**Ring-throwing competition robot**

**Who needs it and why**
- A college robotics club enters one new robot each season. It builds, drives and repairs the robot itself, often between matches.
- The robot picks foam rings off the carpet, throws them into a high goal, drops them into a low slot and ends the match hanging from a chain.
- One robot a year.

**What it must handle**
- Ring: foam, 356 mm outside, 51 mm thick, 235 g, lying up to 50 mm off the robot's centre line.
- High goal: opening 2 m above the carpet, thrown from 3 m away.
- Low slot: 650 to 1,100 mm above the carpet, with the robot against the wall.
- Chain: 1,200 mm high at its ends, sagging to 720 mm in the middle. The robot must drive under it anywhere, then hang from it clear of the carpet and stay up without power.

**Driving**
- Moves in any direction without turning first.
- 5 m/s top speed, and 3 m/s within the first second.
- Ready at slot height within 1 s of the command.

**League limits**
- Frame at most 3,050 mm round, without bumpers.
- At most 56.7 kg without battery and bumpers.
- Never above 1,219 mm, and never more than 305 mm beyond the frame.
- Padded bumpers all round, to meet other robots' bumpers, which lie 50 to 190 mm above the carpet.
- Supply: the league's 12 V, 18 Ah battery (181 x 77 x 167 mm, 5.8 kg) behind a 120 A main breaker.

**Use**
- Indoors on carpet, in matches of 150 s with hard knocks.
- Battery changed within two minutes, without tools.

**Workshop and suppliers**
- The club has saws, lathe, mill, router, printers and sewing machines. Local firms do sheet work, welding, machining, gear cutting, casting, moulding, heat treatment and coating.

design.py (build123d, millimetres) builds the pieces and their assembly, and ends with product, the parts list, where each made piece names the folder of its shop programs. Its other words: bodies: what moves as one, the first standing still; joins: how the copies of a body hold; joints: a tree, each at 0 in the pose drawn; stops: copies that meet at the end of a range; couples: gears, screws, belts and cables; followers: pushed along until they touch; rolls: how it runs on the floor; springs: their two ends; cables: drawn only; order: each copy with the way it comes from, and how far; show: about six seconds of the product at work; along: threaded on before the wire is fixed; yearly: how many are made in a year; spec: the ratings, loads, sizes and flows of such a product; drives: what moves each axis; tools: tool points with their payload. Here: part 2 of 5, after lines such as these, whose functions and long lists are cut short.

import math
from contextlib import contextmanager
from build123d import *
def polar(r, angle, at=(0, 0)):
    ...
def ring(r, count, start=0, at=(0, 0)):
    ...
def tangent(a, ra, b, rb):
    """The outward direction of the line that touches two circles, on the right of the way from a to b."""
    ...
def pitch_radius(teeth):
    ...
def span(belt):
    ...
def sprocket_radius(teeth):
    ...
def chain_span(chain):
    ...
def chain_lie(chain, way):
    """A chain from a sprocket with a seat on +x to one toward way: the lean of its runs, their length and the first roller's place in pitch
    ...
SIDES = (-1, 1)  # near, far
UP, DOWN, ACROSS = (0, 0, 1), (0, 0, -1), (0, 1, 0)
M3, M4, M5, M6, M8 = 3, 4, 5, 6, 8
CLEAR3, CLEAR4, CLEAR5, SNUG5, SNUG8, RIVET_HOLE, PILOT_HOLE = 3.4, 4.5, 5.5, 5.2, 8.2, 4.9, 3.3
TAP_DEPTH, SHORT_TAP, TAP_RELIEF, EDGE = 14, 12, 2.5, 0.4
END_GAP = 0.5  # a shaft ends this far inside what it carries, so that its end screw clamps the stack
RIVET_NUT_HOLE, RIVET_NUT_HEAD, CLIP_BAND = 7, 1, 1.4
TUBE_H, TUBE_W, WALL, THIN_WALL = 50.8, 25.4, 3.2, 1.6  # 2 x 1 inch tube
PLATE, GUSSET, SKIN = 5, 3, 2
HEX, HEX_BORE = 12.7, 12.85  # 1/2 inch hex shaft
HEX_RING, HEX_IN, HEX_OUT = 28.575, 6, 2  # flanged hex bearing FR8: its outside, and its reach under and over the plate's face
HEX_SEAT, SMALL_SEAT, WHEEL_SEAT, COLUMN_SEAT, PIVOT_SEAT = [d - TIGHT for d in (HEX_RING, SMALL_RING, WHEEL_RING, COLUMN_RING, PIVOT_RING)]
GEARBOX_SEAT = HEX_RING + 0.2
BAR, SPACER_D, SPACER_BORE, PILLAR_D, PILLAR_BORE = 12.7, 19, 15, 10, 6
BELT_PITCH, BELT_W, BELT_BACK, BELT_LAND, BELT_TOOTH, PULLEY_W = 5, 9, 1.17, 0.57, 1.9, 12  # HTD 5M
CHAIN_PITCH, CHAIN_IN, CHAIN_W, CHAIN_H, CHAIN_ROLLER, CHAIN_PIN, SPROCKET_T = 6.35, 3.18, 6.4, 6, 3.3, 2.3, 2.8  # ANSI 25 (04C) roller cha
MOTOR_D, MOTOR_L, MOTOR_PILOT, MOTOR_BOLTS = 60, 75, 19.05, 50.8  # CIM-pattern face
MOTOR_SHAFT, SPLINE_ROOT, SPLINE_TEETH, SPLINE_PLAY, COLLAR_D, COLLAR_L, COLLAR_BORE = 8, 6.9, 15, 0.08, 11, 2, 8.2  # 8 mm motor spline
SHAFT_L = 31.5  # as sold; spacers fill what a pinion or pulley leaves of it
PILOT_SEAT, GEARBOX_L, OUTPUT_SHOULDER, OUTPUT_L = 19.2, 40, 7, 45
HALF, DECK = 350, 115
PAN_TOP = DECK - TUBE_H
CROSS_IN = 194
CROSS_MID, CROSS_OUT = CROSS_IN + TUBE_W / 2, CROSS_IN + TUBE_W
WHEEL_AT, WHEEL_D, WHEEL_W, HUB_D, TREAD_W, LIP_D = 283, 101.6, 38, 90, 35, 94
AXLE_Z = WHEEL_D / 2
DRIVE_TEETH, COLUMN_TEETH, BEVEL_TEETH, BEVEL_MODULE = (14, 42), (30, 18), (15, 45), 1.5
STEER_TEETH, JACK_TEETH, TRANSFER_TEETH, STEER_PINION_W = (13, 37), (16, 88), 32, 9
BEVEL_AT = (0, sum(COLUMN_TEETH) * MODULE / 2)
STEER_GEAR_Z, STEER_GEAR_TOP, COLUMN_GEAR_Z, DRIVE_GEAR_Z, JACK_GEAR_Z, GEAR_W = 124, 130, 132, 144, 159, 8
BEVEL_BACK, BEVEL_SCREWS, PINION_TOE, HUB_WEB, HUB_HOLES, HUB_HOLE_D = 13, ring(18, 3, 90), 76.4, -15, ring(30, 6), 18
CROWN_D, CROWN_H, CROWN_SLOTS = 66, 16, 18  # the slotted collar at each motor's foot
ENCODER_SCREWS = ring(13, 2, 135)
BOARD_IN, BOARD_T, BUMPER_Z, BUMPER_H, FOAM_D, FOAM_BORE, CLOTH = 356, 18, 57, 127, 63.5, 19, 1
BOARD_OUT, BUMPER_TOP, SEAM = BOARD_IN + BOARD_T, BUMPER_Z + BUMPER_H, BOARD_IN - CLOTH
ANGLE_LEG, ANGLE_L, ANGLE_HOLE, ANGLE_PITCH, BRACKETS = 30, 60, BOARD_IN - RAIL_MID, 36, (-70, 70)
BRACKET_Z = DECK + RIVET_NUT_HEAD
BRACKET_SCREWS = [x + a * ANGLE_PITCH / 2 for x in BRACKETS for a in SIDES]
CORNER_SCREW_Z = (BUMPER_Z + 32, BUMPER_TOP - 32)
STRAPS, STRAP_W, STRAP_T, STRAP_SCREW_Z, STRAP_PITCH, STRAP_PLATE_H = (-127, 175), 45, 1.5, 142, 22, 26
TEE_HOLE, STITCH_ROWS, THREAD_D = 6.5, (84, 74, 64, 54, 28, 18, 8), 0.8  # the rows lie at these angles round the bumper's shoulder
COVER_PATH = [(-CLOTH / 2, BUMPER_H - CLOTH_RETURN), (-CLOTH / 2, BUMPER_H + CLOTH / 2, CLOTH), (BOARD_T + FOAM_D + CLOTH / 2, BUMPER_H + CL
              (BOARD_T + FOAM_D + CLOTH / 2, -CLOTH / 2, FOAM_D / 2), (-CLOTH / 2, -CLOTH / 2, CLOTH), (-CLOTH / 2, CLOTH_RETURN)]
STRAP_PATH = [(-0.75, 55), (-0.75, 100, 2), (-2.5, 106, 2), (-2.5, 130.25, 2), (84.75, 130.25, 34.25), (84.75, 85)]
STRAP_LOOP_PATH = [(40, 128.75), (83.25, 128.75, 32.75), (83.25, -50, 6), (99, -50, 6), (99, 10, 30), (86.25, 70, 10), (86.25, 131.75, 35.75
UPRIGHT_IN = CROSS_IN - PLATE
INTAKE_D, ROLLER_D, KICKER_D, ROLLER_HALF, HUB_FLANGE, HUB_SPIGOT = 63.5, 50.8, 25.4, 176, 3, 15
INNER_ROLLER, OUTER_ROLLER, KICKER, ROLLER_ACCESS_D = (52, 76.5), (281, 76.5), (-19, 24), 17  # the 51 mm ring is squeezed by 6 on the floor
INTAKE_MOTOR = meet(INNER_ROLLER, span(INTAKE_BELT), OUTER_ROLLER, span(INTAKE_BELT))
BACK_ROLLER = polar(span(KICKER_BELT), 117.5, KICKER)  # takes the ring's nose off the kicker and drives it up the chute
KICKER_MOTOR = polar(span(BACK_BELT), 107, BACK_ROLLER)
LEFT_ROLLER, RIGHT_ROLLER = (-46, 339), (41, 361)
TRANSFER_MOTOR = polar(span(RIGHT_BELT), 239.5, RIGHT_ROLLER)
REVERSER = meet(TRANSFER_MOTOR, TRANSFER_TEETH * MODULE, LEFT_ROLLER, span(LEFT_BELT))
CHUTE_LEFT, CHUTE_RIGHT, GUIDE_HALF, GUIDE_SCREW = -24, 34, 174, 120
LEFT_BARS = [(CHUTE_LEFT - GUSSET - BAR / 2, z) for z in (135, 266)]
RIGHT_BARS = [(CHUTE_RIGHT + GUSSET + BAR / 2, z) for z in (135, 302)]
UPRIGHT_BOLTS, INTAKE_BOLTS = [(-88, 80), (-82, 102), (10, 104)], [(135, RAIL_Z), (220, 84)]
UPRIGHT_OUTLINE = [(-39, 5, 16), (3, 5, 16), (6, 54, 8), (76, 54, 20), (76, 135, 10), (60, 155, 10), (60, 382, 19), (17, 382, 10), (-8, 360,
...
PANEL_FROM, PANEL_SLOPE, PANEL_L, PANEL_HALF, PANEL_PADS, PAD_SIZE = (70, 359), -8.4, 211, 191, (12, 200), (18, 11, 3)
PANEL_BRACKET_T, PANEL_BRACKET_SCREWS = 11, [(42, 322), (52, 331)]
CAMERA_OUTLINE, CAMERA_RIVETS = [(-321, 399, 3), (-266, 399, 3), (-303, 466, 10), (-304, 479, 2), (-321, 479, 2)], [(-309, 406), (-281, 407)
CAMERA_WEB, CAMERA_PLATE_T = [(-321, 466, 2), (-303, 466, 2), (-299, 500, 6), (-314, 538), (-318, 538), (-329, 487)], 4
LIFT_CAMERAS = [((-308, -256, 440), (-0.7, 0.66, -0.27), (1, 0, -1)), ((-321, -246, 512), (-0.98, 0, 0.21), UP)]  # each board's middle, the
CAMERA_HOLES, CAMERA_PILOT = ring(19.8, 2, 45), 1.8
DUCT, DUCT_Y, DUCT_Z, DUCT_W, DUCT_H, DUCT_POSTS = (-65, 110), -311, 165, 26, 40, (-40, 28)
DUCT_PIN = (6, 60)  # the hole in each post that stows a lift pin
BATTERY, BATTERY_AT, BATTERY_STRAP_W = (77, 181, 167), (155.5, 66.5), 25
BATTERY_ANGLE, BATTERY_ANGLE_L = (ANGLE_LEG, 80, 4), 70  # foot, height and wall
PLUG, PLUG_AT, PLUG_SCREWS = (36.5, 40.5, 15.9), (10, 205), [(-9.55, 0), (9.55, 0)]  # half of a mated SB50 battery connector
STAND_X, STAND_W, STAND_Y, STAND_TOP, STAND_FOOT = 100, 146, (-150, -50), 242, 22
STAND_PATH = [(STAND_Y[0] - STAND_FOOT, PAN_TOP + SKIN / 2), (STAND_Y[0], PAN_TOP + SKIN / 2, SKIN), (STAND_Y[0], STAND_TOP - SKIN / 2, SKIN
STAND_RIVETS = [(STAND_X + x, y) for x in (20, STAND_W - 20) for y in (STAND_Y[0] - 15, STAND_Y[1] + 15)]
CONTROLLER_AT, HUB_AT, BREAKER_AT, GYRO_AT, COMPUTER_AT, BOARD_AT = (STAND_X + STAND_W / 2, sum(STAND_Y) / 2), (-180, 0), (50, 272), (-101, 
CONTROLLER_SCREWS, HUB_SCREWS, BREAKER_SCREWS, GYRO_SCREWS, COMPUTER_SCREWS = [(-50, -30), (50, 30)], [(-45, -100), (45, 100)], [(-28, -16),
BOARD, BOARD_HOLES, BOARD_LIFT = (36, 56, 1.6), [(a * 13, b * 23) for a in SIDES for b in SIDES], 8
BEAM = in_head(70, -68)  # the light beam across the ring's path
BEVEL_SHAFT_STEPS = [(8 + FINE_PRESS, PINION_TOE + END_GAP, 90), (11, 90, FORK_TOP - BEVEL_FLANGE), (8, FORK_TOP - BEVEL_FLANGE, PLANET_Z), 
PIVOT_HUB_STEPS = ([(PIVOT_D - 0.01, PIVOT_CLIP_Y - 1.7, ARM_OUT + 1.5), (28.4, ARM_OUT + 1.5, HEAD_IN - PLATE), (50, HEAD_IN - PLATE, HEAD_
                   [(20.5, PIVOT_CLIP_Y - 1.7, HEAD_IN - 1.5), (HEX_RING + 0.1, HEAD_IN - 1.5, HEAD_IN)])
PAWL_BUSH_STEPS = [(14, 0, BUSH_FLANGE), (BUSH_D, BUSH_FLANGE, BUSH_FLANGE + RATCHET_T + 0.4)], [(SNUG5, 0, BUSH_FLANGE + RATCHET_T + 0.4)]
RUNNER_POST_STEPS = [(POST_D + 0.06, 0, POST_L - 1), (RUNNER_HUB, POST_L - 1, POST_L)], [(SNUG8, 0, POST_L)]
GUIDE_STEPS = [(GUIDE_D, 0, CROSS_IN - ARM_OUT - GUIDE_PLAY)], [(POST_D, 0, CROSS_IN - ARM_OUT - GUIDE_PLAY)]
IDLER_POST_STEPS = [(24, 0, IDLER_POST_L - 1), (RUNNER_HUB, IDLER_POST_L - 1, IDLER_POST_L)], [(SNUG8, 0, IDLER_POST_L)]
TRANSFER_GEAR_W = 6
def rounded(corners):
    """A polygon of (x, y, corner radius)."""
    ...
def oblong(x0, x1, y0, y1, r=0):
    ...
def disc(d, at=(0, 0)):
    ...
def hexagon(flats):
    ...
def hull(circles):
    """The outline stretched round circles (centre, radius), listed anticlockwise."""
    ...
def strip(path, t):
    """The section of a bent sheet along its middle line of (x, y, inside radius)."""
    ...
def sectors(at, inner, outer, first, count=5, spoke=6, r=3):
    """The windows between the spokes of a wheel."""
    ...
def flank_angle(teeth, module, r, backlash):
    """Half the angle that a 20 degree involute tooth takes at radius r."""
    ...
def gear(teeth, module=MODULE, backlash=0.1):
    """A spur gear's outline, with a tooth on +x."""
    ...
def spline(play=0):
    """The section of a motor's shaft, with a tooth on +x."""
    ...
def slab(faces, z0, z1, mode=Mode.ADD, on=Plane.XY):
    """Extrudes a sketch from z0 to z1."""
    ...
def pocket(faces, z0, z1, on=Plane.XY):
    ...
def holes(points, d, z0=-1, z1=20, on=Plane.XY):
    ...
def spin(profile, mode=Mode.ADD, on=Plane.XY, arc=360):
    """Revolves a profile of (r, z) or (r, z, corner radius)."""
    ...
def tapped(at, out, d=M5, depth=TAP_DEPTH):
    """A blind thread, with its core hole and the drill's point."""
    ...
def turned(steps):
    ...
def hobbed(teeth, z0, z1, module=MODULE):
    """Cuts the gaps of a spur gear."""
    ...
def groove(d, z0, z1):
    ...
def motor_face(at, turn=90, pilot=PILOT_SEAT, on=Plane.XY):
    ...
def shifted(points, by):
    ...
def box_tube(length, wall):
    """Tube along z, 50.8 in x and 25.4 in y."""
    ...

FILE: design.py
def make_tread():
    """As fitted: stretched over a lip of the hub, and bonded between the two."""
    with BuildPart() as tread:
        spin([(HUB_D / 2 + 0.02, -TREAD_W / 2), (WHEEL_D / 2, -TREAD_W / 2, 2), (WHEEL_D / 2, TREAD_W / 2, 2), (HUB_D / 2 + 0.02, TREAD_W / 2)])
    return tread.part


def make_motor_crown():
    with BuildPart() as crown:
        slab(disc(CROWN_D), 0, CROWN_H)
        holes([(0, 0)], MOTOR_D + SLIP)
        pocket([Rot(0, 0, 360 * k / CROWN_SLOTS) * oblong(MOTOR_D / 2 - 1, CROWN_D, -2, 2) for k in range(CROWN_SLOTS)], 0, CROWN_H - 7)
    return crown.part


def bevel_teeth(teeth, mate, back, bore):
    """A straight bevel gear with its apex on the origin, its back at z = -back and a tooth on +x."""
    cone, m, face = math.atan2(teeth, mate), BEVEL_MODULE, 9
    reach, virtual = m * math.hypot(teeth, mate) / 2, teeth / math.cos(cone)
    along, up, toe = Vector(math.sin(cone), 0, -math.cos(cone)), Vector(math.cos(cone), 0, math.sin(cone)), 1 - face / reach
    r0 = virtual * m / 2
    flank = [polar(r, flank_angle(virtual, m, r, 0.16)) for r in (r0 - 1.3 * m, r0 - 0.45 * m, r0, r0 + 0.4 * m, r0 + 0.8 * m)]
    heel = [along * reach + up * (x - r0) + Vector(0, y, 0) for x, y in flank + [(x, -y) for x, y in flank[::-1]]]
    tooth = Solid.make_loft([Wire.make_polygon([p * f for p in heel]) for f in (1, toe)], ruled=True)
    root, under = along * reach + up * (-1.1 * m), along * reach + up * (-1.6 * m)
    web = min(root.Z * toe, 4 - back) if teeth > mate else root.Z * toe
    body = [(bore / 2, -back), (under.X, -back), (under.X, under.Z), (root.X, root.Z), (root.X * toe, root.Z * toe), (under.X * toe - 0.5, root.Z * toe), (under.X * toe - 0.5, web), (bore / 2, web)]
    spin([p for k, p in enumerate(body) if p != body[k - 1]])
    add([Rot(0, 0, 360 * k / teeth) * tooth for k in range(teeth)])


def make_bevel_gear():
    with BuildPart() as wheel:
        bevel_teeth(*BEVEL_TEETH[::-1], BEVEL_AT[1] - BEVEL_BACK, 22.05)
        holes(BEVEL_SCREWS, CLEAR4, -20, 0)
    return wheel.part


def make_bevel_pinion():
    with BuildPart() as pinion:
        bevel_teeth(*BEVEL_TEETH, BEVEL_SHAFT_STEPS[0][0][2] - AXLE_Z, 8)
    return pinion.part


def make_pinion(teeth, width=GEAR_W):
    with BuildPart() as pinion:
        slab(gear(teeth), 0, width)
        pocket(spline(SPLINE_PLAY), 0, width)
    return pinion.part


def make_reverser_gear():
    with BuildPart() as wheel:
        slab(gear(TRANSFER_TEETH), 0, TRANSFER_GEAR_W)
        pocket(hexagon(HEX_BORE), -1, 9)
    return wheel.part


def make_encoder():
    with BuildPart() as encoder:
        slab(Rot(0, 0, 45) * oblong(-10, 10, -18, 18, 4), -9, 0)
        holes(ENCODER_SCREWS, M3, -7, 0)
    return encoder.part


# ---------------------------------------------------------------- bumpers
def make_side_board():
    """Seen from outside the frame; z runs from its inner face outward."""
    with BuildPart() as board:
        slab(oblong(-BOARD_OUT, BOARD_OUT, BUMPER_Z, BUMPER_TOP), 0, BOARD_T)
        for x, z in board_corner_screws():
            spin([(0, 0), (2.1, 0), (2.1, BOARD_T - 2), (4.1, BOARD_T), (0, BOARD_T)], Mode.SUBTRACT, Plane((x, z, 0)))
        holes(bracket_nuts() + strap_nuts(), TEE_HOLE)
    return board.part


def board_corner_screws():
    return [(a * (BOARD_IN + BOARD_T / 2), z) for a in SIDES for z in CORNER_SCREW_Z]


def bracket_nuts():
    return [(x, BRACKET_Z + ANGLE_HOLE) for x in BRACKET_SCREWS]


def strap_nuts():
    return [(x + a * STRAP_PITCH / 2, STRAP_SCREW_Z) for x in STRAPS for a in SIDES]


def make_end_board():
    with BuildPart() as board:
        slab(oblong(-BOARD_IN, BOARD_IN, BUMPER_Z, BUMPER_TOP), 0, BOARD_T)
        holes(bracket_nuts(), TEE_HOLE)
        for a in SIDES:
            holes([(z, BOARD_T / 2) for z in CORNER_SCREW_Z], 2.8, *sorted((a * BOARD_IN, a * (BOARD_IN - 26))), Plane.YZ)
    return board.part


def make_sleeve(d, bore, length):
    """A length of round tube."""
    with BuildPart() as sleeve:
        slab(disc(d), 0, length)
        holes([(0, 0)], bore, 0, length)
    return sleeve.part


def make_bumper_cover():
    with BuildPart() as cover:
        slab(strip(COVER_PATH, CLOTH), 0, 2 * SEAM)
    return cover.part


def corner_section(grow):
    reach = BOARD_T + FOAM_D + CLOTH + grow
    return [(0, -grow), (reach, -grow, FOAM_D / 2 + grow), (reach, BUMPER_H + grow, FOAM_D / 2 + grow), (0, BUMPER_H + grow)]


def make_corner_cover():  # smooth, without the cloth's pleats
    with BuildPart() as cover:
        spin(corner_section(CLOTH), arc=90)
        spin(corner_section(0), Mode.SUBTRACT)
    return cover.part


def make_carry_strap():
    with BuildPart() as strap:
        slab(strip(STRAP_PATH, STRAP_T), 0, STRAP_W)
        holes([(STRAP_SCREW_Z - BUMPER_Z, STRAP_W / 2 + a * STRAP_PITCH / 2) for a in SIDES], CLEAR5, -5, 5, Plane.YZ)
    return strap.part


def make_strap_loop():
    """Its two ends are sewn over and under the end of the carry strap."""
    with BuildPart() as loop:
        slab(strip(STRAP_LOOP_PATH, STRAP_T), 0, STRAP_W)
    return loop.part


def make_strap_plate():
    with BuildPart() as plate:
        slab(oblong(-STRAP_W / 2, STRAP_W / 2, -STRAP_PLATE_H / 2, STRAP_PLATE_H / 2, 3), 0, GUSSET)
        holes([(a * STRAP_PITCH / 2, 0) for a in SIDES], CLEAR5)
    return plate.part


def angle_bar(foot, height, wall, length):
    slab(rounded([(0, 0), (foot, 0), (foot, wall), (wall, wall), (wall, height), (0, height)]), -length / 2, length / 2)


def make_angle_bracket():
    with BuildPart() as angle:
        angle_bar(ANGLE_LEG, ANGLE_LEG, GUSSET, ANGLE_L)
        for plane in (Plane.XZ, Plane.YZ):
            holes([(ANGLE_HOLE, a * ANGLE_PITCH / 2) for a in SIDES], CLEAR5, -5, 5, plane)
    return angle.part


def make_battery_angle():
    with BuildPart() as angle:
        angle_bar(*BATTERY_ANGLE, BATTERY_ANGLE_L)
        holes([(ANGLE_HOLE, a * BATTERY_ANGLE_L / 3) for a in SIDES], CLEAR5, -5, 5, Plane.XZ)
    return angle.part


# ---------------------------------------------------------------- intake and transfer
UPRIGHT_SEATS = [KICKER, BACK_ROLLER, INNER_ROLLER, REVERSER, LEFT_ROLLER, RIGHT_ROLLER]
TRANSFER_TURN, KICKER_TURN = 20, 50


def make_upright():
    with BuildPart() as plate:
        slab(rounded(UPRIGHT_OUTLINE), 0, PLATE)
        holes(UPRIGHT_SEATS, HEX_SEAT)
        motor_face(TRANSFER_MOTOR, TRANSFER_TURN)
        motor_face(KICKER_MOTOR, KICKER_TURN)
        holes(LEFT_BARS + RIGHT_BARS, CLEAR5)
        holes(UPRIGHT_BOLTS + SUPPORT_SCREWS + PANEL_BRACKET_SCREWS, M5)
        holes(shifted(PLUG_SCREWS, PLUG_AT), M3)
    return plate.part


def make_intake_plate():
    with BuildPart() as plate:
        slab(rounded(INTAKE_OUTLINE), 0, PLATE)
        holes([OUTER_ROLLER], HEX_SEAT)
        motor_face(INTAKE_MOTOR)
        holes(INTAKE_BOLTS, M5)
        holes(SOCKET_SCREWS, CLEAR4)
    return plate.part


def make_motor_support():
    with BuildPart() as plate:
        slab(rounded(SUPPORT_OUTLINE), 0, GUSSET)
        holes([TRANSFER_MOTOR], SMALL_SEAT)
        holes(SUPPORT_SCREWS, CLEAR5)
    return plate.part


def make_motor_shim():  # lifts the transfer motor clear of the reverser's bearing
    with BuildPart() as shim:
        slab(hull([((0, 0), 18), ((0, MOTOR_BOLTS / 2), 7), ((0, 0), 18), ((0, -MOTOR_BOLTS / 2), 7)]), 0, SKIN)
        motor_face((0, 0))
    return shim.part


def make_hex_shaft(stack):
    with BuildPart() as shaft:
        slab(hexagon(HEX), END_GAP, stack - END_GAP)
        tapped((0, 0, END_GAP), (0, 0, -1))
        tapped((0, 0, stack - END_GAP), (0, 0, 1))
    return shaft.part


def make_standoff(length, d=BAR, thread=M5):
    with BuildPart() as standoff:
        slab(disc(d), 0, length)
        tapped((0, 0, 0), (0, 0, -1), thread, TAP_DEPTH * thread // M5)
        tapped((0, 0, length), (0, 0, 1), thread, TAP_DEPTH * thread // M5)
    return standoff.part


def make_cross_bar(half, more=()):
    with BuildPart() as bar:
        slab(oblong(-BAR / 2, BAR / 2, -BAR / 2, BAR / 2), -half, half)
        for a in SIDES:
            tapped((0, 0, a * half), (0, 0, a))
        holes([(0, z) for z in (-GUIDE_SCREW, *more, GUIDE_SCREW)], M5, -BAR, BAR, Plane.YZ)
    return bar.part


def make_ring_guide(ends, bars):
    with BuildPart() as guide:
        slab(oblong(*ends, -GUIDE_HALF, GUIDE_HALF, 6), 0, GUSSET)
        holes([(s, a * GUIDE_SCREW) for s in bars for a in SIDES], CLEAR5)
    return guide.part


def make_roller_hub(d):
    spigot, end = d / 2 - THIN_WALL - 0.1, HUB_FLANGE + HUB_SPIGOT
    with BuildPart() as hub:
        spin([(0, 0), (d / 2, 0), (d / 2, HUB_FLANGE), (spigot, HUB_FLANGE), (spigot, end - 1), (spigot - 1, end), (0, end)])
        pocket(hexagon(HEX + SLIP), -1, 20)
    return hub.part


def make_kicker_sleeve():
    with BuildPart() as sleeve:
        slab(disc(KICKER_D), -ROLLER_HALF, ROLLER_HALF)
        pocket(hexagon(HEX_BORE), -ROLLER_HALF, ROLLER_HALF)
    return sleeve.part


def make_funnel(s):
    top = PAN_TOP - SKIN
    with BuildPart() as funnel:
        slab(rounded([(x, s * y, r) for x, y, r in FUNNEL_OUTLINE]), *FUNNEL_Z)
        slab([disc(FUNNEL_POST_D, (x, s * y)) for x, y in FUNNEL_POSTS], FUNNEL_Z[1], top)
        holes([(x, s * y) for x, y in FUNNEL_POSTS], 6, top - 10, top)
    return funnel.part


def make_loom_loop():
    with BuildPart() as loop:
        slab(rounded(LOOP_OUTLINE), 0, LOOP_T)
        pocket(rounded(LOOP_WINDOW), -1, 20)
        holes(RIGHT_BARS[1:], CLEAR5)
    return loop.part


# ---------------------------------------------------------------- lift
def make_lift_tube(s):
    """Its outer wall lies toward s."""
    def at(points):
        return shifted(points, (-LIFT_X, -DECK))

    outer, inner = sorted((0, -s * TUBE_W)), sorted((0, s * TUBE_W))
    with BuildPart() as tube:
        box_tube(LIFT_TOP - DECK, WALL)
        holes(at([HIGH_STOP] + BRACE_BOLTS), CLEAR5, -TUBE_W, TUBE_W, Plane.XZ)
        holes(at([LIFT_PIN_AT]), SNUG8, -TUBE_W, TUBE_W, Plane.XZ)
        holes(at(BASE_TUBE_RIVETS + CAMERA_RIVETS * (s < 0) + [p for z in TIES for p in shifted(TIE_RIVETS, (0, z))]), RIVET_HOLE, *outer, Plane.XZ)
        holes(at(LOOM_SCREWS), RIVET_NUT_HOLE, *outer, Plane.XZ)
        pocket(hull([(p, SNUG8 / 2) for p in at([IDLER, polar(IDLER_TAKE_UP, 90, IDLER)])]), *inner, Plane.XZ)  # the idler slides up to tighten the chain
    return tube.part


def make_base_gusset():
    with BuildPart() as gusset:
        slab(rounded(BASE_OUTLINE), 0, GUSSET)
        holes(BASE_RIVETS + BASE_TUBE_RIVETS, RIVET_HOLE)
        holes([LIFT_SHAFT], ACCESS_D)
    return gusset.part


def make_brace():
    with BuildPart() as brace:
        slab(rounded(BRACE_OUTLINE), 0, PLATE)
        motor_face(WINCH, pilot=GEARBOX_SEAT)
        holes(BRACE_RIVETS + TOP_RIVETS + TAB_RIVETS, RIVET_HOLE)
        holes(BRACE_BOLTS + KEEPER_BOLTS + shifted([PAWL_PIVOT], WINCH), CLEAR5)
        holes(shifted(SEAT_SCREWS, WINCH), M4)
        holes([BRACE_CLIP], M5)
    return brace.part


def make_top_gusset():
    with BuildPart() as gusset:
        slab(rounded(TOP_OUTLINE), 0, GUSSET)
        holes(TOP_RIVETS, RIVET_HOLE)
        holes(BRACE_BOLTS, CLEAR5)
    return gusset.part


def make_lift_tie():
    with BuildPart() as tie:
        slab(strip(TIE_PATH, GUSSET), 0, TIE_H)
        pocket(oblong(LIFT_BACK - 2, LIFT_X, -10, TIE_H - TIE_EAR, 3), -HALF, HALF, Plane.XZ)
        holes(TIE_RIVETS, RIVET_HOLE, -HALF, HALF, Plane.XZ)
        holes(shifted([ROD_BOLT], (0, -TIES[0])), CLEAR5, -HALF, HALF, Plane.XZ)
        pocket([oblong(y, y + 88, 14, TIE_H - 14, 10) for y in (-194, -94, 6, 106)], TIE_X - 5, TIE_X + 5, Plane.YZ)
    return tie.part


def make_loom_plate():
    with BuildPart() as plate:
        slab(rounded(LOOM_PLATE_OUTLINE), 0, GUSSET)
        holes(LOOM_SCREWS + LOOM_HOLES, CLEAR5)
    return plate.part


def make_loom_tab():
    with BuildPart() as tab:
        slab(rounded(TAB_OUTLINE), 0, GUSSET)
        holes(TAB_RIVETS, RIVET_HOLE)
    return tab.part


def rod_plane(z):
    return Plane((*ROD_START, z), x_dir=(0, 0, 1), z_dir=(*polar(1, ROD_SLOPE), 0))


ROD_BLOCK_T = 2 * (ROD_Y - CROSS_OUT - GUSSET)


def make_rod_block():
    with BuildPart() as block:
        slab(rounded([(-343, 265, 4), (-312, 265, 4), (-312, 290, 4), (-343, 290, 4)]), 0, ROD_BLOCK_T)
        holes([ROD_BOLT], CLEAR5, -1, 40)
        holes([(0, 0)], THIN_ROD_D + SLIP, 0, 20, rod_plane(ROD_BLOCK_T / 2))
    return block.part


def make_rod_keeper():
    with BuildPart() as keeper:
        slab(rounded(KEEPER_OUTLINE), 0, KEEPER_T)
        holes(KEEPER_BOLTS, CLEAR5, -1, 30)
        holes([(0, 0)], ROD_D + SLIP, 0, ROD_L, rod_plane(KEEPER_T / 2))
    return keeper.part


def make_cord_guard():
    with BuildPart() as plate:
        slab(rounded(GUARD_PLATE_OUTLINE), 0, GUSSET)
        holes(KEEPER_BOLTS, CLEAR5)
    return plate.part


def make_hook_rest():
    """A rubbing strip on the lift tube, under the hook, which does not bear on it; a screw runs along it as its core."""
    with BuildPart() as rest:
        slab(rounded([(-5, 0), (5, 0), (5, REST_T, REST_T / 2), (-5, REST_T, REST_T / 2)]), 0, REST_L)
        holes([(0, REST_T / 2)], SNUG5, 0, REST_L)
    return rest.part


def make_lift_motor_plate():
    """Rides on the lift shaft and takes the chain's pull; a post to the cross rail takes the torque."""
    with BuildPart() as plate:
        slab(hull([(LIFT_SHAFT, 21), (TORQUE_POST, 14), (LIFT_MOTOR, 32), (LIFT_SWITCH, 11)]), 0, PLATE)
        holes([LIFT_SHAFT], HEX_SEAT)
        motor_face(LIFT_MOTOR, pilot=GEARBOX_SEAT)
        holes([TORQUE_POST], CLEAR5)
        holes([LIFT_SWITCH], SNUG8)
    return plate.part


def make_spool():
    with BuildPart() as spool:
        spin([(0, 0), (SPOOL_D / 2, 0), (SPOOL_D / 2, 3), (SPOOL_CORE / 2, 3), (SPOOL_CORE / 2, SPOOL_L - 12), (SPOOL_D / 2, SPOOL_L - 3), (SPOOL_D / 2, SPOOL_L), (0, SPOOL_L)])
        pocket(hexagon(HEX + SLIP), -1, 40)
        holes([(SPOOL_CORE / 2 + 3, 0)], CORD_D + 1, SPOOL_L - 12, SPOOL_L)  # the cord is knotted behind this hole
    return spool.part

def make_ratchet_wheel():
    """Each tooth's steep face looks anticlockwise, the way that the cord pulls."""
    with BuildPart() as wheel:
        slab(rounded([polar(r, 360 * k / RATCHET_TEETH - RATCHET_LEAD) for k in range(RATCHET_TEETH) for r in (RATCHET_TIP, RATCHET_ROOT)]), 0, RATCHET_T)
        pocket(hexagon(HEX_BORE), 0, RATCHET_T)
    return wheel.part


def make_pawl():
    """Its pivot lies outside the line of the tooth's push, which so draws it in; the pip on its back takes the spring."""
    with BuildPart() as pawl:
        slab(rounded(PAWL_OUTLINE), 0, RATCHET_T)
        holes([PAWL_PIVOT], BUSH_D + 0.2)
    return pawl.part


def make_pawl_bush():
    with BuildPart() as bush:
        turned(PAWL_BUSH_STEPS)
    return bush.part


def make_spring_seat():
    """The spring's pocket is open toward the brace."""
    x0, x1, half, t = SPRING_SEAT
    with BuildPart() as seat:
        slab(oblong(x0, x1, -half, half, 2), 0, t)
        pocket(oblong(PAWL_BACK - SPRING_L, x1, -SPRING_D / 2 - SLIP, SPRING_D / 2 + SLIP), 0, BUSH_FLANGE + (RATCHET_T + SPRING_D) / 2 + SLIP)
        holes(shifted(SEAT_SCREWS, (0, -SPRING_Z)), CLEAR4)
    return seat.part


def make_buffer_block():
    """Its top lies at z = 0, and the cross rail toward +y."""
    w, d, h = BUFFER_BLOCK
    with BuildPart() as block:
        slab(oblong(-w / 2, w / 2, -d / 2, d / 2), -h, 0)
        tapped((0, d / 2 + BUFFER_Y - CROSS_IN, 0), UP, M6, BUFFER_STUD + 2)
        for x, z in shifted(BUFFER_SCREWS, (-BUFFER[0], -BUFFER[1])):
            tapped((x, d / 2, z), ACROSS, depth=TAP_DEPTH + 1)
    return block.part


def make_carriage_tube():
    with BuildPart() as tube:
        box_tube(CARRIAGE_L, THIN_WALL)
        holes(shifted(ANCHOR_BOLTS + [RUNNER_BOLT] + ARM_BOLTS, (-LIFT_X, -CARRIAGE_Z)), CLEAR5, -TUBE_W, TUBE_W, Plane.XZ)
    return tube.part


def make_tube_plug():
    """Keeps the thin tube from being crushed by its bolts; it has the holes for either end."""
    with BuildPart() as plug:
        slab(oblong(-10, 10, THIN_WALL + 0.1 - TUBE_W / 2, TUBE_W / 2 - THIN_WALL - 0.1, 1), 0, PLUG_L)
        holes([(0, z - CARRIAGE_Z) for x, z in ANCHOR_BOLTS + [RUNNER_BOLT]] + [(0, CARRIAGE_Z + CARRIAGE_L - z) for x, z in ARM_BOLTS], CLEAR5, -TUBE_W, TUBE_W, Plane.XZ)
    return plug.part


def make_runner_plate():
    with BuildPart() as plate:
        slab(hull([(RUNNERS[k], RUNNER_D / 2) for k in (0, 2, 3, 1)]), 0, ARM_T)
        holes(RUNNERS, SNUG8)
        holes(ANCHOR_BOLTS + [RUNNER_BOLT], CLEAR5)
    return plate.part


def make_pivot_arm():
    with BuildPart() as arm:
        slab(hull([(PIVOT, 27), ((-305, 415), 13), ((-305, 340), 13), (TILT_MOTOR, 33)]), 0, ARM_T)
        slab(hull([(TILT_MOTOR, 30), (HEAD_STOP, STOP_D / 2 + 1.5)]), 0, ARM_T)
        holes([PIVOT], PIVOT_SEAT)
        motor_face(TILT_MOTOR, TILT_TURN, GEARBOX_SEAT)
        holes(ARM_BOLTS + [ARM_CLIP], CLEAR5)
        holes([HEAD_STOP, HEAD_SWITCH], SNUG8)
    return arm.part


def make_runner_post():
    with BuildPart() as post:
        turned(RUNNER_POST_STEPS)
    return post.part


def make_side_guide():
    with BuildPart() as guide:
        turned(GUIDE_STEPS)
    return guide.part


def make_idler_post():
    with BuildPart() as post:
        turned(IDLER_POST_STEPS)
    return post.part


def make_chain_anchor():
    """Takes the place of three links in the chain's rear run; each end of the chain is hooked on by a connecting link."""
    run = sprocket_radius(LIFT_CHAIN[0])
    with BuildPart() as anchor:
        slab(oblong(-run - CHAIN_H / 2, ANCHOR_W / 2, -ANCHOR_H / 2, ANCHOR_H / 2, 2.5), 0, GUSSET)
        holes([(-run, a * ANCHOR_LINKS * CHAIN_PITCH / 2) for a in SIDES], ANCHOR_HOLE)
        holes(shifted(ANCHOR_BOLTS, (-LIFT_X, -ANCHOR_Z)), CLEAR5)
    return anchor.part


def make_anchor_block():
    with BuildPart() as block:
        slab(oblong(-ANCHOR_W / 2, ANCHOR_W / 2, -ANCHOR_H / 2, ANCHOR_H / 2), 0, ANCHOR_BLOCK_T)
        holes(shifted(ANCHOR_BOLTS, (-LIFT_X, -ANCHOR_Z)), CLEAR5)
    return block.part


# ---------------------------------------------------------------- head
HEAD_SEATS = [PIVOT, TOP_WHEEL, FEED_WHEEL]
FLY_TURN, FEED_TURN, TILT_TURN = 40, 65, 10


def make_head_plate():
    fixings = HEAD_BARS + SHIELD_POSTS + HEAD_SCREWS + CHEEK_SCREWS + CHEEK_HOLES + ring(MOTOR_BOLTS / 2, 2, FLY_TURN, FLY_MOTOR) + ring(MOTOR_BOLTS / 2, 2, FEED_TURN, FEED_MOTOR)
    spare = [p for p in HOLE_ROWS if all(math.dist(p, q) > 9.5 for q in fixings) and all(math.dist(p, w[0]) > w[2] + 6 for w in WINDOWS)]
    with BuildPart() as plate:
        slab(hull(HEAD_HULL), 0, PLATE)
        pocket([face for window in WINDOWS for face in sectors(*window)], -1, 6)
        holes(HEAD_SEATS, HEX_SEAT)
        motor_face(FLY_MOTOR, FLY_TURN)
        motor_face(FEED_MOTOR, FEED_TURN, GEARBOX_SEAT)
        holes(HEAD_BARS + SHIELD_POSTS + HEAD_SCREWS, CLEAR5)
        holes(ring(HUB_BOLTS, 6, HUB_TURN, PIVOT), CLEAR4)
        holes(CHEEK_SCREWS, M5)
        holes(spare + CHEEK_HOLES, RIVET_HOLE)
        holes([BEAM], SNUG8)
    return plate.part


def make_cheek():
    with BuildPart() as cheek:
        slab(rounded(CHEEK_OUTLINE), 0, CHEEK_T)
        holes(CHEEK_SCREWS + HOOK_POSTS + [CHEEK_TIE], CLEAR5)
        holes(CHEEK_HOLES, RIVET_HOLE)
    return cheek.part


def make_pivot_hub():
    with BuildPart() as hub:
        turned(PIVOT_HUB_STEPS)
        groove(PIVOT_GROOVE, PIVOT_CLIP_Y, PIVOT_CLIP_Y + PIVOT_CLIP_W)
        holes(ring(HUB_BOLTS, 6), M4, ARM_IN, HEAD_IN)
    return hub.part


def make_sector_blank():
    """The pinion lies on +x when the head is down."""
    tip, (a0, a1) = (TILT_TEETH[0] / 2 + 1) * TILT_MODULE, [k * 360 / TILT_TEETH[0] for k in SECTOR_PITCHES]
    swing, middle = math.degrees(math.acos(SECTOR_HUB / tip)), (a0 + a1) / 2
    rim, hub = [polar(tip, a) for a in (a0, middle, a1)], [polar(SECTOR_HUB, a) for a in (a1 + swing, middle + 180, a0 - swing)]
    with BuildPart() as blank:
        slab(Face(Wire([Edge.make_three_point_arc(*rim), Edge.make_line(rim[2], hub[0]), Edge.make_three_point_arc(*hub), Edge.make_line(hub[2], rim[0])])), 0, SECTOR_T)
        pocket([rounded([(*polar(r, middle + a * turn), 5) for r, turn in ((32, 8), (66, 6), (66, 46), (32, 54))]) for a in SIDES], 0, SECTOR_T)
        holes([(0, 0)], 31.5)
        holes(ring(HUB_BOLTS, 6, HUB_TURN - TILT_WAY), CLEAR4)
    return blank.part


def make_tilt_sector():
    blank = make_sector_blank()
    with BuildPart() as sector:
        add(blank)
        hobbed(TILT_TEETH[0], 0, SECTOR_T, TILT_MODULE)
    return sector.part


def make_tilt_pinion():
    with BuildPart() as pinion:
        slab(gear(TILT_TEETH[1], TILT_MODULE), 0, SECTOR_T + 2)
        slab(disc(28), 0, OUTPUT_L - OUTPUT_SHOULDER - PULLEY_W)
        pocket(hexagon(HEX_BORE), 0, OUTPUT_L)
    return pinion.part


def make_shield():
    with BuildPart() as shield:
        slab(rounded(SHIELD_OUTLINE), 0, GUSSET)
        holes(SHIELD_POSTS + SHIELD_HOLES, CLEAR5)
    return shield.part


def hook_seat_section(top, play, r):
    (x0, x1), z = HOOK_SEAT_X, HOOK_SEAT_Z[0]
    flare = (top - z) * math.tan(math.radians(HOOK_FLARE))
    return rounded([(x0 - play, z, r), (x1 + play, z, r), (x1 + play + flare, top, 1), (x0 - play - flare, top, 1)])


def magnet_pockets(t, way):
    for x, z in HOOK_MAGNETS:
        holes([(0, 0)], HOOK_MAGNET[0] + 0.1, 0, HOOK_MAGNET[1], Plane((x, z, t / 2), z_dir=(0, way, 0)))


def make_hook():
    """Its notch flares upward: the chain, once in its mouth, pulls or tips it off its seat."""
    with BuildPart() as hook:
        slab(rounded(HOOK_OUTLINE), 0, HOOK_T)
        pocket(hook_seat_section(HOOK_SEAT_Z[1] + 10, SLIP, 4), 0, HOOK_T)
        magnet_pockets(HOOK_T, -1)
        holes(CORD_HOLES + HOOK_HOLES, CLEAR5)
    return hook.part


def make_hook_seat():
    with BuildPart() as seat:
        slab(hook_seat_section(HOOK_SEAT_Z[1], 0, 5), 0, HOOK_SEAT_T)
        magnet_pockets(HOOK_SEAT_T, 1)
        holes(HOOK_POSTS, CLEAR5)
    return seat.part


def make_hook_disc():
    with BuildPart() as plate:
        slab(disc(DISC_D, DISC), 0, GUSSET)
        holes(HOOK_POSTS, CLEAR5)
        holes([polar(26, a, DISC) for a in (72, 90, 108)], CLEAR4)
    return plate.part


def make_hook_shim():
    with BuildPart() as plate:
        slab(disc(SHIM_D, SHIM), 0, SKIN)
        holes(HOOK_POSTS, CLEAR5)
    return plate.part


def make_hook_holder(s):
    """The inserts are set in the face toward the hook."""
    with BuildPart() as holder:
        slab(rounded(HOLDER_OUTLINE), 0, HOLDER_T)
        chamfer(holder.edges().group_by(Axis.Z)[-1], 1.2)
        holes(HOOK_POSTS, 6, 0, 8.5)
        if s > 0:
            mirror(about=Plane.XY.offset(HOLDER_T / 2), mode=Mode.REPLACE)
    return holder.part


def make_flywheel_hub():
    with BuildPart() as hub:
        slab(disc(FLY_HUB_D), 0, FLY_W)
        pocket(sectors((0, 0), 13, FLY_HUB_D / 2 - 4, 0, 6, 4, 2) + [hexagon(HEX_BORE)], 0, FLY_W)
    return hub.part


def make_feed_wheel():
    with BuildPart() as wheel:
        slab(disc(FLY_D), 0, FLY_W)
        pocket(sectors((0, 0), 14, FLY_D / 2 - 14, 0, 8, 4, 2) + [hexagon(HEX_BORE)], 0, FLY_W)
    return wheel.part


def make_sprocket(teeth, idler=False):
    """Its teeth lie about z = 0, with a roller's seat on +x. It has a hub to each side, or an idler's bearing."""
    r = sprocket_radius(teeth)
    gap = rounded([(r + 3.2, -2.9), (r + 0.6, -1.85), (r - 1.72, -1.6, 1.55), (r - 1.72, 1.6, 1.55), (r + 0.6, 1.85), (r + 3.2, 2.9)])
    hub, half = (RUNNER_D + 3, RUNNER_W / 2 - 0.3) if idler else (SPACER_D, PULLEY_W / 2)
    with BuildPart() as sprocket:
        slab(disc(2 * r + 4.4), -SPROCKET_T / 2, SPROCKET_T / 2)
        pocket([Rot(0, 0, 360 * j / teeth) * gap for j in range(teeth)], -half, half)
        slab(disc(hub), -half, half)
        pocket(disc(RUNNER_HUB + 0.04) if idler else hexagon(HEX_BORE), -half, half)
    return sprocket.part


def make_chain(chain, way, anchor=None):  # the side plates are drawn as two bands
    """anchor: how far along the first run the chain's anchor lies."""
    (r1, r2), (lean, run, first, _), far = map(sprocket_radius, chain[:2]), chain_lie(chain, way), (chain_span(chain), 0)
    wrap, rollers = chain[1] * (0.5 - lean / 180), []
    for s in (first + k for k in range(chain[2])):
        if s < run:
            at = polar(s * CHAIN_PITCH, -lean, polar(r1, 90 - lean))
        elif s < run + wrap:
            at = polar(r2, 90 - lean - (s - run) * 360 / chain[1], far)
        elif s < 2 * run + wrap:
            at = polar((s - run - wrap) * CHAIN_PITCH, 180 + lean, polar(r2, lean - 90, far))
        else:
            at = polar(r1, 90 - lean + (chain[2] - s) * 360 / chain[0])
        off = abs(s - anchor / CHAIN_PITCH) - ANCHOR_LINKS / 2 if anchor else 1
        if off > -0.5:
            rollers.append(disc(CHAIN_ROLLER if off > 0.5 else CHAIN_PIN, at))
    outside, inside = [hull([((0, 0), r1 + a * CHAIN_H / 2), (far, r2 + a * CHAIN_H / 2)]).outer_wire() for a in (1, -1)]
    with BuildPart() as loop:
        for a in SIDES:
            slab(Face(outside, [inside]), *sorted((a * CHAIN_IN / 2, a * CHAIN_W / 2)))
        slab(rollers, -CHAIN_IN / 2, CHAIN_IN / 2)
    return loop.part


# ---------------------------------------------------------------- mast and fittings
def make_mast_socket():
    """Lies on the intake plate at y = 0."""
    depth = UPRIGHT_IN - MAST_Y
    with BuildPart() as socket:
        slab(rounded([(-20, 0), (20, 0), (20, 2 * depth, 5), (-20, 2 * depth, 5)]), 0, SOCKET_H)
        holes([(0, depth)], MAST_D + SLIP, MAST_FOOT - SOCKET_Z, SOCKET_H)
        holes([(a * 14, SOCKET_H / 2 + b * 12) for a in SIDES for b in SIDES], PILOT_HOLE, -14, 0, Plane.XZ)
    return socket.part


def make_mast_elbow():
    """The post comes from below, the cross tube from +y."""
    with BuildPart() as elbow:
        slab(rounded([(-12, -32, 2), (12, -32, 2), (12, -12, 6), (32, -12, 2), (32, 12, 2), (-12, 12, 14)]), -12, 12, on=Plane.YZ)
        holes([(0, 0)], MAST_D + SLIP, -32, -ELBOW_SEAT)
        holes([(0, 0)], MAST_D + SLIP, -32, -ELBOW_SEAT, Plane.XZ)
    return elbow.part


def make_lamp_bracket():
    with BuildPart() as bracket:
        slab(hull([((0, 0), 14), (LAMP_AT, 17)]), -10, 0)
        holes([(0, 0)], MAST_D + SLIP, -11)
        holes([LAMP_AT], 22.5, -11)  # 22 mm panel hole
    return bracket.part


def make_reel_clip():
    with BuildPart() as clip:
        slab(rounded([(-12, -12), (12, -12), (12, 10, 9), (-12, 10, 9)]), -15, 15)
        holes([(0, 0)], MAST_D + SLIP, -16)
    return clip.part


def make_radio_holder():
    with BuildPart() as holder:
        slab(oblong(-19, 14, 11, 87, 2), 0, 86)
        slab(rounded([(-19, 13), (-19, -12, 6), (14, -12, 6), (14, 13)]), 0, 36)
        pocket(oblong(-16.3, 11.3, 13.7, 84.3), 3, 86)
        pocket(rounded([(28, 14, 4), (70, 14, 4), (70, 56, 4), (49, 80, 4), (28, 56, 4)]), -20, 20, Plane.YZ)
        holes([(0, 0)], MAST_D + SLIP, -1, 40)
    return holder.part


def make_mast_camera_mount():
    """A ring on the cross tube, with a plate along +x."""
    with BuildPart() as mount:
        slab([disc(MAST_D + 8), oblong(0, 62, 6, 12, 1)], -20, 20)
        holes([(0, 0)], MAST_D + SLIP, -21, 21)
        holes(shifted(CAMERA_HOLES, (40, 0)), CAMERA_PILOT, -13, -5, Plane.XZ)
        holes([(40, 0)], 15, -13, -5, Plane.XZ)
    return mount.part


def lift_camera_plane(k):
    """On the back of a camera's plate, with z away from what it looks at."""
    at, look, length = map(Vector, LIFT_CAMERAS[k])
    return Plane(at, x_dir=look.cross(length).cross(look), z_dir=-look)


def make_lift_camera_housing():
    """A foot on the near lift tube with two plates: the lower camera looks across behind the lift, the upper one up at the goal."""
    tube, lower, upper = Plane.XZ.offset(CROSS_OUT), lift_camera_plane(0), lift_camera_plane(1)
    with BuildPart() as housing:
        extrude(lower.offset(-CAMERA_PLATE_T) * oblong(-14, 26, 18, 22), amount=50, dir=ACROSS)
        slab(oblong(-28, 26, -21, 22, 2), -CAMERA_PLATE_T, 0, on=lower)
        split(bisect_by=tube)
        slab(rounded(CAMERA_OUTLINE), 0, PLATE, on=tube)
        slab(rounded(CAMERA_WEB), PLATE, 2 * PLATE, on=tube)
        slab(oblong(-28, 30, -20, 20, 2), -CAMERA_PLATE_T, 0, on=upper)
        split(bisect_by=Plane.XY.offset(max(corner[1] for corner in CAMERA_WEB)), keep=Keep.BOTTOM)
        for plate in (lower, upper):
            holes([(0, 0)], 15, -CAMERA_PLATE_T, 0, plate)
            holes(CAMERA_HOLES, CAMERA_PILOT, -CAMERA_PLATE_T, 0, plate)
        holes(CAMERA_RIVETS, RIVET_HOLE, 0, PLATE, tube)
    return housing.part


def make_camera():
    """A bare board with its lens toward -z."""
    with BuildPart() as camera:
        slab(oblong(-16, 16, -16, 16, 1.5), 0, 1.6)
        slab(disc(14), -15, 0)
        slab([oblong(-5, 5, -5, 5), oblong(8, 15, -12, -2), oblong(-13, -8, 2, 11), oblong(-4, 6, 9, 13)], 1.6, 3.4)
        holes(CAMERA_HOLES, 2.4)
    return camera.part


def make_panel():
    """Lies on hook-and-loop pads, and is pulled off to change the battery."""
    with BuildPart() as panel:
        slab(oblong(0, PANEL_L, -PANEL_HALF, PANEL_HALF, 5), 0, SKIN)
    return panel.part


def make_panel_pad():
    with BuildPart() as pad:
        slab(oblong(-PAD_SIZE[0] / 2, PAD_SIZE[0] / 2, -PAD_SIZE[1] / 2, PAD_SIZE[1] / 2), -PAD_SIZE[2], 0)
    return pad.part


def on_panel(along, above=-PAD_SIZE[2]):
    return polar(above, PANEL_SLOPE + 90, polar(along, PANEL_SLOPE, PANEL_FROM))


def make_panel_bracket():
    with BuildPart() as bracket:
        slab(rounded([(34, 314, 4), (56, 314, 4), (*on_panel(22, -20), 4), on_panel(22), on_panel(2), (62, 344, 4), (46, 343, 4), (34, 328, 4)]), 0, PANEL_BRACKET_T)
        holes(PANEL_BRACKET_SCREWS, CLEAR5)
    return bracket.part


def make_panel_collar():
    low = on_panel(PANEL_PADS[1])[1] - 19
    with BuildPart() as collar:
        slab(rounded([on_panel(190), (on_panel(190)[0], low), (MAST_X + 13, low), (MAST_X + 13, on_panel(235)[1]), on_panel(PANEL_L)]), -12, 12)
        holes([(MAST_X, 0)], MAST_D + SLIP, -MAST_TOP, 0, Plane.XZ)
    return collar.part


def make_duct():
    length, count = DUCT[1] - DUCT[0], 9
    with BuildPart() as duct:
        slab(rounded([(-DUCT_W / 2, 0), (DUCT_W / 2, 0), (DUCT_W / 2, DUCT_H), (DUCT_W / 2 - 4, DUCT_H), (DUCT_W / 2 - 4, DUCT_H - 3), (DUCT_W / 2 - 1.5, DUCT_H - 4), (DUCT_W / 2 - 1.5, 2),
                      (1.5 - DUCT_W / 2, 2), (1.5 - DUCT_W / 2, DUCT_H - 4), (4 - DUCT_W / 2, DUCT_H - 3), (4 - DUCT_W / 2, DUCT_H), (-DUCT_W / 2, DUCT_H)]), *DUCT, on=Plane.YZ)
        pocket([oblong(x - 3, x + 3, 8, DUCT_H + 1) for x in (DUCT[0] + length * k / count for k in range(1, count))], -DUCT_W, DUCT_W, Plane.XZ)
        holes([(x, 0) for x in DUCT_POSTS], CLEAR4, -1, 3)
    return duct.part


def make_duct_post():
    with BuildPart() as post:
        slab(oblong(-14, 14, -7, 7, 3), 0, DUCT_Z - PAN_TOP)
        holes([(-8, 0), (8, 0)], PILOT_HOLE, 0, 16)
        holes([(0, 0)], PILOT_HOLE, DUCT_Z - PAN_TOP - 16, DUCT_Z)
        holes([DUCT_PIN], LIFT_PIN[0], -8, 8, Plane.XZ)
    return post.part


def make_controller_leg():
    with BuildPart() as stand:
        slab(strip(STAND_PATH, SKIN), 0, STAND_W)
        pocket([oblong(z, z + 5, 72, 122, 2.4) for z in range(150, 205, 10)], STAND_Y[0] - 3, STAND_Y[0] + 3, Plane.YZ)
        holes([(y, x - STAND_X) for x, y in STAND_RIVETS], RIVET_HOLE, -PAN_TOP - 3, -PAN_TOP + 1, Plane.XZ)
        holes([(y, x - STAND_X) for x, y in shifted(CONTROLLER_SCREWS, CONTROLLER_AT)], CLEAR3, -STAND_TOP - 1, -STAND_TOP + 3, Plane.XZ)
    return stand.part


def make_sensor_board():
    with BuildPart() as board:
        slab(oblong(-BOARD[0] / 2, BOARD[0] / 2, -BOARD[1] / 2, BOARD[1] / 2), 0, BOARD[2])
        holes(BOARD_HOLES, 3.2)
    return board.part


# ---------------------------------------------------------------- bought parts
def make_screw(kind, d, length):
    """Socket cap (ISO 4762), button head (ISO 7380), pan head tapping or countersunk wood screw."""
    r = d / 2
    head = {"cap": lambda: [(0.75 * d + 0.5, 0), (0.75 * d + 0.5, 0.9 * d), (0.65 * d + 0.5, d), (0, d)], "button": lambda: [(min(0.95 * d, 7), 0), (min(0.95 * d, 7), 0.08 * d), (0.72 * d, 0.36 * d), (0.38 * d, 0.55 * d), (0, 0.55 * d)],
            "tapping": lambda: [(0.95 * d, 0), (0.95 * d, 0.48 * d), (0.62 * d, 0.8 * d), (0, 0.8 * d)], "wood": lambda: [(d, 0), (0, 0)]}[kind]()
    tip = [(0.1 * d, -length), (r, 0.8 * d - length)] if kind in ("tapping", "wood") else [(r - 0.12 * d, -length), (r, 0.12 * d - length)]
    with BuildPart() as screw:
        spin([(0, -length), *tip, (r, -r if kind == "wood" else 0), *head])
        pocket(hexagon((0.8 if kind == "cap" else 0.6) * d), head[-1][1] - 0.4 * d, head[-1][1])
    return screw.part


def make_nut(d, flats, height, collar=0):
    with BuildPart() as nut:
        slab(hexagon(flats), 0, height)
        if collar:
            spin([(0, height), (0.47 * flats, height), (0.4 * flats, height + collar), (0, height + collar)])
        holes([(0, 0)], d)
    return nut.part


def make_tee_nut():  # the four prongs that are driven into the wood are not drawn
    """Its flange lies on the wood at z = 0."""
    with BuildPart() as nut:
        slab(disc(17), 0, 1.2)
        slab(disc(TEE_HOLE), -8.8, 0)
        holes([(0, 0)], M5, -9, 2)
    return nut.part


def make_rivet(grip):
    """A 4.8 blind rivet as set, its mandrel's stub left in."""
    with BuildPart() as rivet:
        spin([(0, 0.6), (1.5, 0.6), (1.5, 2), (3.4, 1.6), (5, 0.7), (5, 0), (2.4, 0), (2.4, -grip), (3.1, -grip), (3.5, -grip - 1.9), (2.6, -grip - 4.8), (0, -grip - 4.8)])
    return rivet.part


def make_rivet_nut():
    """As set in a tube's wall."""
    with BuildPart() as nut:
        body = RIVET_NUT_HOLE / 2
        spin([(2.8, RIVET_NUT_HEAD), (5, RIVET_NUT_HEAD), (5, 0), (body, 0), (body, -WALL), (4.7, -WALL), (4.7, -WALL - 1.3), (body, -WALL - 1.3), (body, -11), (M5 / 2, -11), (M5 / 2, -5.5), (2.8, -5.5)])
    return nut.part


def make_p_clip(d):
    """The loom runs along y above the origin; the screw lies toward +x."""
    r = d / 2 + CLIP_BAND
    with BuildPart() as clip:
        slab([disc(2 * r, (0, r)), oblong(0, d / 2 + CLIP_LEG + 6, 0, 2 * CLIP_BAND)], -6, 6, on=Plane.XZ)
        holes([(0, r)], d, -7, 7, Plane.XZ)
        holes([(d / 2 + CLIP_LEG, 0)], 5.3, -1, 4)
    return clip.part


def make_grommet():
    with BuildPart() as grommet:
        groove = PILOT_SEAT / 2
        spin([(6, -1.5, 1), (groove + 1.5, -1.5, 1), (groove + 1.5, 0), (groove, 0), (groove, PLATE), (groove + 1.5, PLATE), (groove + 1.5, PLATE + 1.5, 1), (6, PLATE + 1.5, 1)])
    return grommet.part


def make_buffer_foot():
    with BuildPart() as plate:
        slab(disc(BUFFER_D - 0.6), 0, SKIN)
        slab(disc(M6), -BUFFER_STUD, 0)
    return plate.part


def make_buffer_top():
    with BuildPart() as plate:
        slab(disc(BUFFER_D - 0.6), BUFFER_H - SKIN, BUFFER_H)
        slab(disc(BUFFER_BUSH), BUFFER_H - M6 - 1, BUFFER_H)
        holes([(0, 0)], M6, BUFFER_H - M6, BUFFER_H)
    return plate.part


def make_buffer_rubber():
    with BuildPart() as rubber:
        slab(disc(BUFFER_D), SKIN, BUFFER_H - SKIN)
        holes([(0, 0)], BUFFER_BUSH + 0.04, BUFFER_H - M6 - 1, BUFFER_H)
    return rubber.part


def make_pawl_spring():
    """As fitted, along z."""
    r, rise = (SPRING_D - SPRING_WIRE) / 2, SPRING_L - SPRING_WIRE
    with BuildPart() as spring:
        coil = Edge.make_helix(rise / SPRING_TURNS, rise, r, (0, 0, SPRING_WIRE / 2))
        sweep(Plane(coil @ 0, z_dir=coil % 0) * disc(SPRING_WIRE), coil, is_frenet=True)
    return spring.part


def make_home_switch():
    """An M8 x 1 barrel with its sensing face at z = 0."""
    with BuildPart() as switch:
        slab(disc(M8), -SWITCH_L, 0)
    return switch.part


def make_lift_pin():
    """Its head lies on z = 0."""
    with BuildPart() as pin:
        slab(disc(LIFT_PIN[0]), -LIFT_PIN[1], 0)
        slab(disc(14), 0, 3)
    return pin.part


def make_battery_connector():
    with BuildPart() as half:
        slab(oblong(-PLUG[0] / 2, PLUG[0] / 2, -PLUG[1] / 2, PLUG[1] / 2, 1.5), 0, PLUG[2])
        holes(PLUG_SCREWS, 3.6)
    return half.part


def make_staple():
    with BuildPart() as staple:
        slab(rounded([(-5.7, 0.5), (-5.7, -7.5), (-5.2, -7.5), (-5.2, 0), (5.2, 0), (5.2, -7.5), (5.7, -7.5), (5.7, 0.5)]), -0.37, 0.37, on=Plane.XZ)
    return staple.part


def make_circlip(bore, d, t):
    with BuildPart() as clip:
        slab(disc(d), 0, t)
        pocket([disc(bore), oblong(0, d, -bore / 14, bore / 14)], 0, t)
    return clip.part


def make_inner_ring(bore, d, z0, z1):
    with BuildPart() as inner:
        slab(disc(d), z0, z1)
        pocket(disc(bore) if bore else hexagon(HEX_BORE), z0, z1)
    return inner.part


def make_outer_ring(inner, d, z0, z1, flange=0):
    """With its shields; a flange lies above z = 0."""
    with BuildPart() as outer:
        slab(disc(d), z0, z1)
        if flange:
            slab(disc(flange), 0, z1)
        holes([(0, 0)], inner + 0.04, z0, z1)
        holes([(0, 0)], d - 0.3 * (d - inner), z0, z0 + 0.3)
        holes([(0, 0)], d - 0.3 * (d - inner), z1 - 0.3, z1)
    return outer.part


def make_runner():
    with BuildPart() as runner:
        slab(disc(RUNNER_D), 0, RUNNER_W)
        holes([(0, 0)], M8)
        for z in (0, RUNNER_W - 0.3):
            pocket(Face(disc(RUNNER_D - 3).outer_wire(), [disc(RUNNER_HUB + 0.5).outer_wire()]), z, z + 0.3)
    return runner.part


def make_pulley(teeth, bore):
    """Flanged HTD 5M pulley; bore is a section."""
    r = pitch_radius(teeth)
    with BuildPart() as pulley:
        slab(disc(2 * (r - BELT_LAND)), 1, PULLEY_W - 1)
        holes(ring(r - BELT_LAND - 0.55, teeth), 3.2)
        slab(disc(2 * r + 4.8), 0, 1)
        slab(disc(2 * r + 4.8), PULLEY_W - 1, PULLEY_W)
        pocket(bore, -1, 13)
    return pulley.part


def make_belt(belt):  # the teeth are drawn along the free runs only
    (r1, r2), far = map(pitch_radius, belt[:2]), (span(belt), 0)
    way = tangent((0, 0), r1, far, r2)
    start, end = polar(r1 - BELT_LAND, way), polar(r2 - BELT_LAND, way, far)
    count = int((math.dist(start, end) - 22) / BELT_PITCH)
    first = (math.dist(start, end) - count * BELT_PITCH) / 2
    run = [start, *[polar(-depth, way, polar(first + k * BELT_PITCH + u, way + 90, start)) for k in range(count + 1) for u, depth in ((-1.6, 0), (-0.7, BELT_TOOTH), (0.7, BELT_TOOTH), (1.6, 0))], end]
    back = [(x, -y) for x, y in run[::-1]]
    inside = [Edge.make_line(a, b) for side in (run, back) for a, b in zip(side, side[1:])]
    inside += [Edge.make_three_point_arc(end, polar(r2 - BELT_LAND, 0, far), back[0]), Edge.make_three_point_arc(back[-1], (BELT_LAND - r1, 0), start)]
    with BuildPart() as loop:
        slab(hull([((0, 0), r1 + BELT_BACK), (far, r2 + BELT_BACK)]), -BELT_W / 2, BELT_W / 2)
        pocket(Face(Wire(inside)), -BELT_W, BELT_W)
    return loop.part


def motor_can(front):
    """The can and the ribbed controller cap of a motor whose face lies at z = front; the leads leave at +x."""
    end = front - MOTOR_L
    spin([(0, front), (MOTOR_D / 2 - 1, front), (MOTOR_D / 2, front - 1), (MOTOR_D / 2, end + 17), (MOTOR_D / 2 - 0.8, end + 16), (MOTOR_D / 2, end + 15), (MOTOR_D / 2, end + 4), (MOTOR_D / 2 - 4, end), (0, end)])
    pocket([oblong(x - 1.2, x + 1.2, -MOTOR_D, MOTOR_D) for x in (-22, -17, -12, 12, 17, 22)], end, end + 3)
    holes(ring(MOTOR_D / 2 - 6, 4, 45), 6, end, end + 5)  # the cap's screws lie in these


def make_motor_stator():
    with BuildPart() as stator:
        motor_can(0)
        slab(disc(MOTOR_PILOT), 0, 1)
        holes([(0, 0)], 35, -48, -8)
        holes([(0, 0)], COLLAR_D + 0.04, -55, 2)
        holes(ring(MOTOR_BOLTS / 2, 2, 90), M5, -9, 0)
    return stator.part


def make_motor_rotor():
    with BuildPart() as rotor:
        slab(disc(COLLAR_D), -54, COLLAR_L)
        slab(spline(), COLLAR_L, SHAFT_L)
        holes([(0, 0)], M5, SHAFT_L - TAP_DEPTH, SHAFT_L)
        slab(disc(34), -47.9, -8.1)
    return rotor.part


def make_gear_motor_case():
    with BuildPart() as case:
        slab(disc(MOTOR_D - 2), -GEARBOX_L, 0)
        motor_can(-GEARBOX_L)
        slab(disc(HEX_RING), 0, 2)
        holes([(0, 0)], 17.04, -14, 3)
        holes([(0, 0)], 38, -20, -12)
        holes(ring(MOTOR_BOLTS / 2, 2, 90), M5, -10, 0)
    return case.part

def make_gear_motor_output():
    with BuildPart() as output:
        slab(disc(37), -19.9, -12.1)
        slab(disc(17), -13, OUTPUT_SHOULDER)
        slab(hexagon(HEX), OUTPUT_SHOULDER, OUTPUT_L - END_GAP)
        holes([(0, 0)], M5, OUTPUT_L - TAP_DEPTH, OUTPUT_L)
    return output.part


def make_rod(d, length):
    with BuildPart() as rod:
        slab(disc(d), 0, length)
    return rod.part


def make_unit(size, screws=(), d=M5, raised=()):
    """A cased unit on z = 0, tapped from below; raised: its terminal rows and buttons as (x0, x1, y0, y1, height)."""
    with BuildPart() as unit:
        slab(oblong(-size[0] / 2, size[0] / 2, -size[1] / 2, size[1] / 2, 4), 0, size[2])
        chamfer(unit.edges().group_by(Axis.Z)[-1], 1.5)
        for x0, x1, y0, y1, height in raised:
            slab(oblong(x0, x1, y0, y1), size[2], size[2] + height)
        if screws:
            holes(screws, d, 0, 10)
    return unit.part


def make_battery():
    return make_unit(BATTERY, raised=[(18, 30, a * 72 - 6, a * 72 + 6, 10) for a in SIDES])


def make_power_hub():
    """Twenty breakers in two rows between the wire terminals."""
    return make_unit((111, 225, 26), HUB_SCREWS, raised=[(a * 20 - 9, a * 20 + 9, y - 3, y + 3, 13) for a in SIDES for y in range(-72, 73, 16)] + [(a * 45 - 8, a * 45 + 8, -82, 82, 8) for a in SIDES] + [(-24, 24, 90, 110, 12)])


def make_controller():
    return make_unit((143, 143, 28), CONTROLLER_SCREWS, M3, [(-45, 45, -45, 45, 6), (-55, 55, -68, -58, 4), (-55, 55, 58, 68, 4), (58, 68, -50, 50, 4)])


def make_main_breaker():
    return make_unit((73, 48, 30), BREAKER_SCREWS, raised=[(-29, -21, 6, 14, 12), (21, 29, -14, -6, 12), (-8, 8, -8, 8, 8)])


def make_battery_strap():
    y, z = BATTERY[1] / 2, BATTERY[2]
    with BuildPart() as strap:
        slab(oblong(-y - 1.5, y + 1.5, -SKIN - PLATE - 1.5, z + 1.5, 1.5), -BATTERY_STRAP_W / 2, BATTERY_STRAP_W / 2, on=Plane.YZ)
        pocket(oblong(-y, y, -SKIN - PLATE, z), -BATTERY_STRAP_W, BATTERY_STRAP_W, Plane.YZ)
    return strap.part


def make_lamp_body():
    with BuildPart() as body:
        spin([(0, -30), (9, -30), (9, -22), (11, -22), (11, 0), (19, 0), (21, 4), (21, 22), (0, 22)])
    return body.part


def make_lamp_lens():
    with BuildPart() as lens:
        spin([(0, 22), (21, 22), (21, 26), (19.5, 27), (17.5, 45, 7), (0, 45)])
    return lens.part


def make_lamp_nut():
    with BuildPart() as nut:
        slab(hexagon(27), 0, 6)
        holes([(0, 0)], 22)
    return nut.part
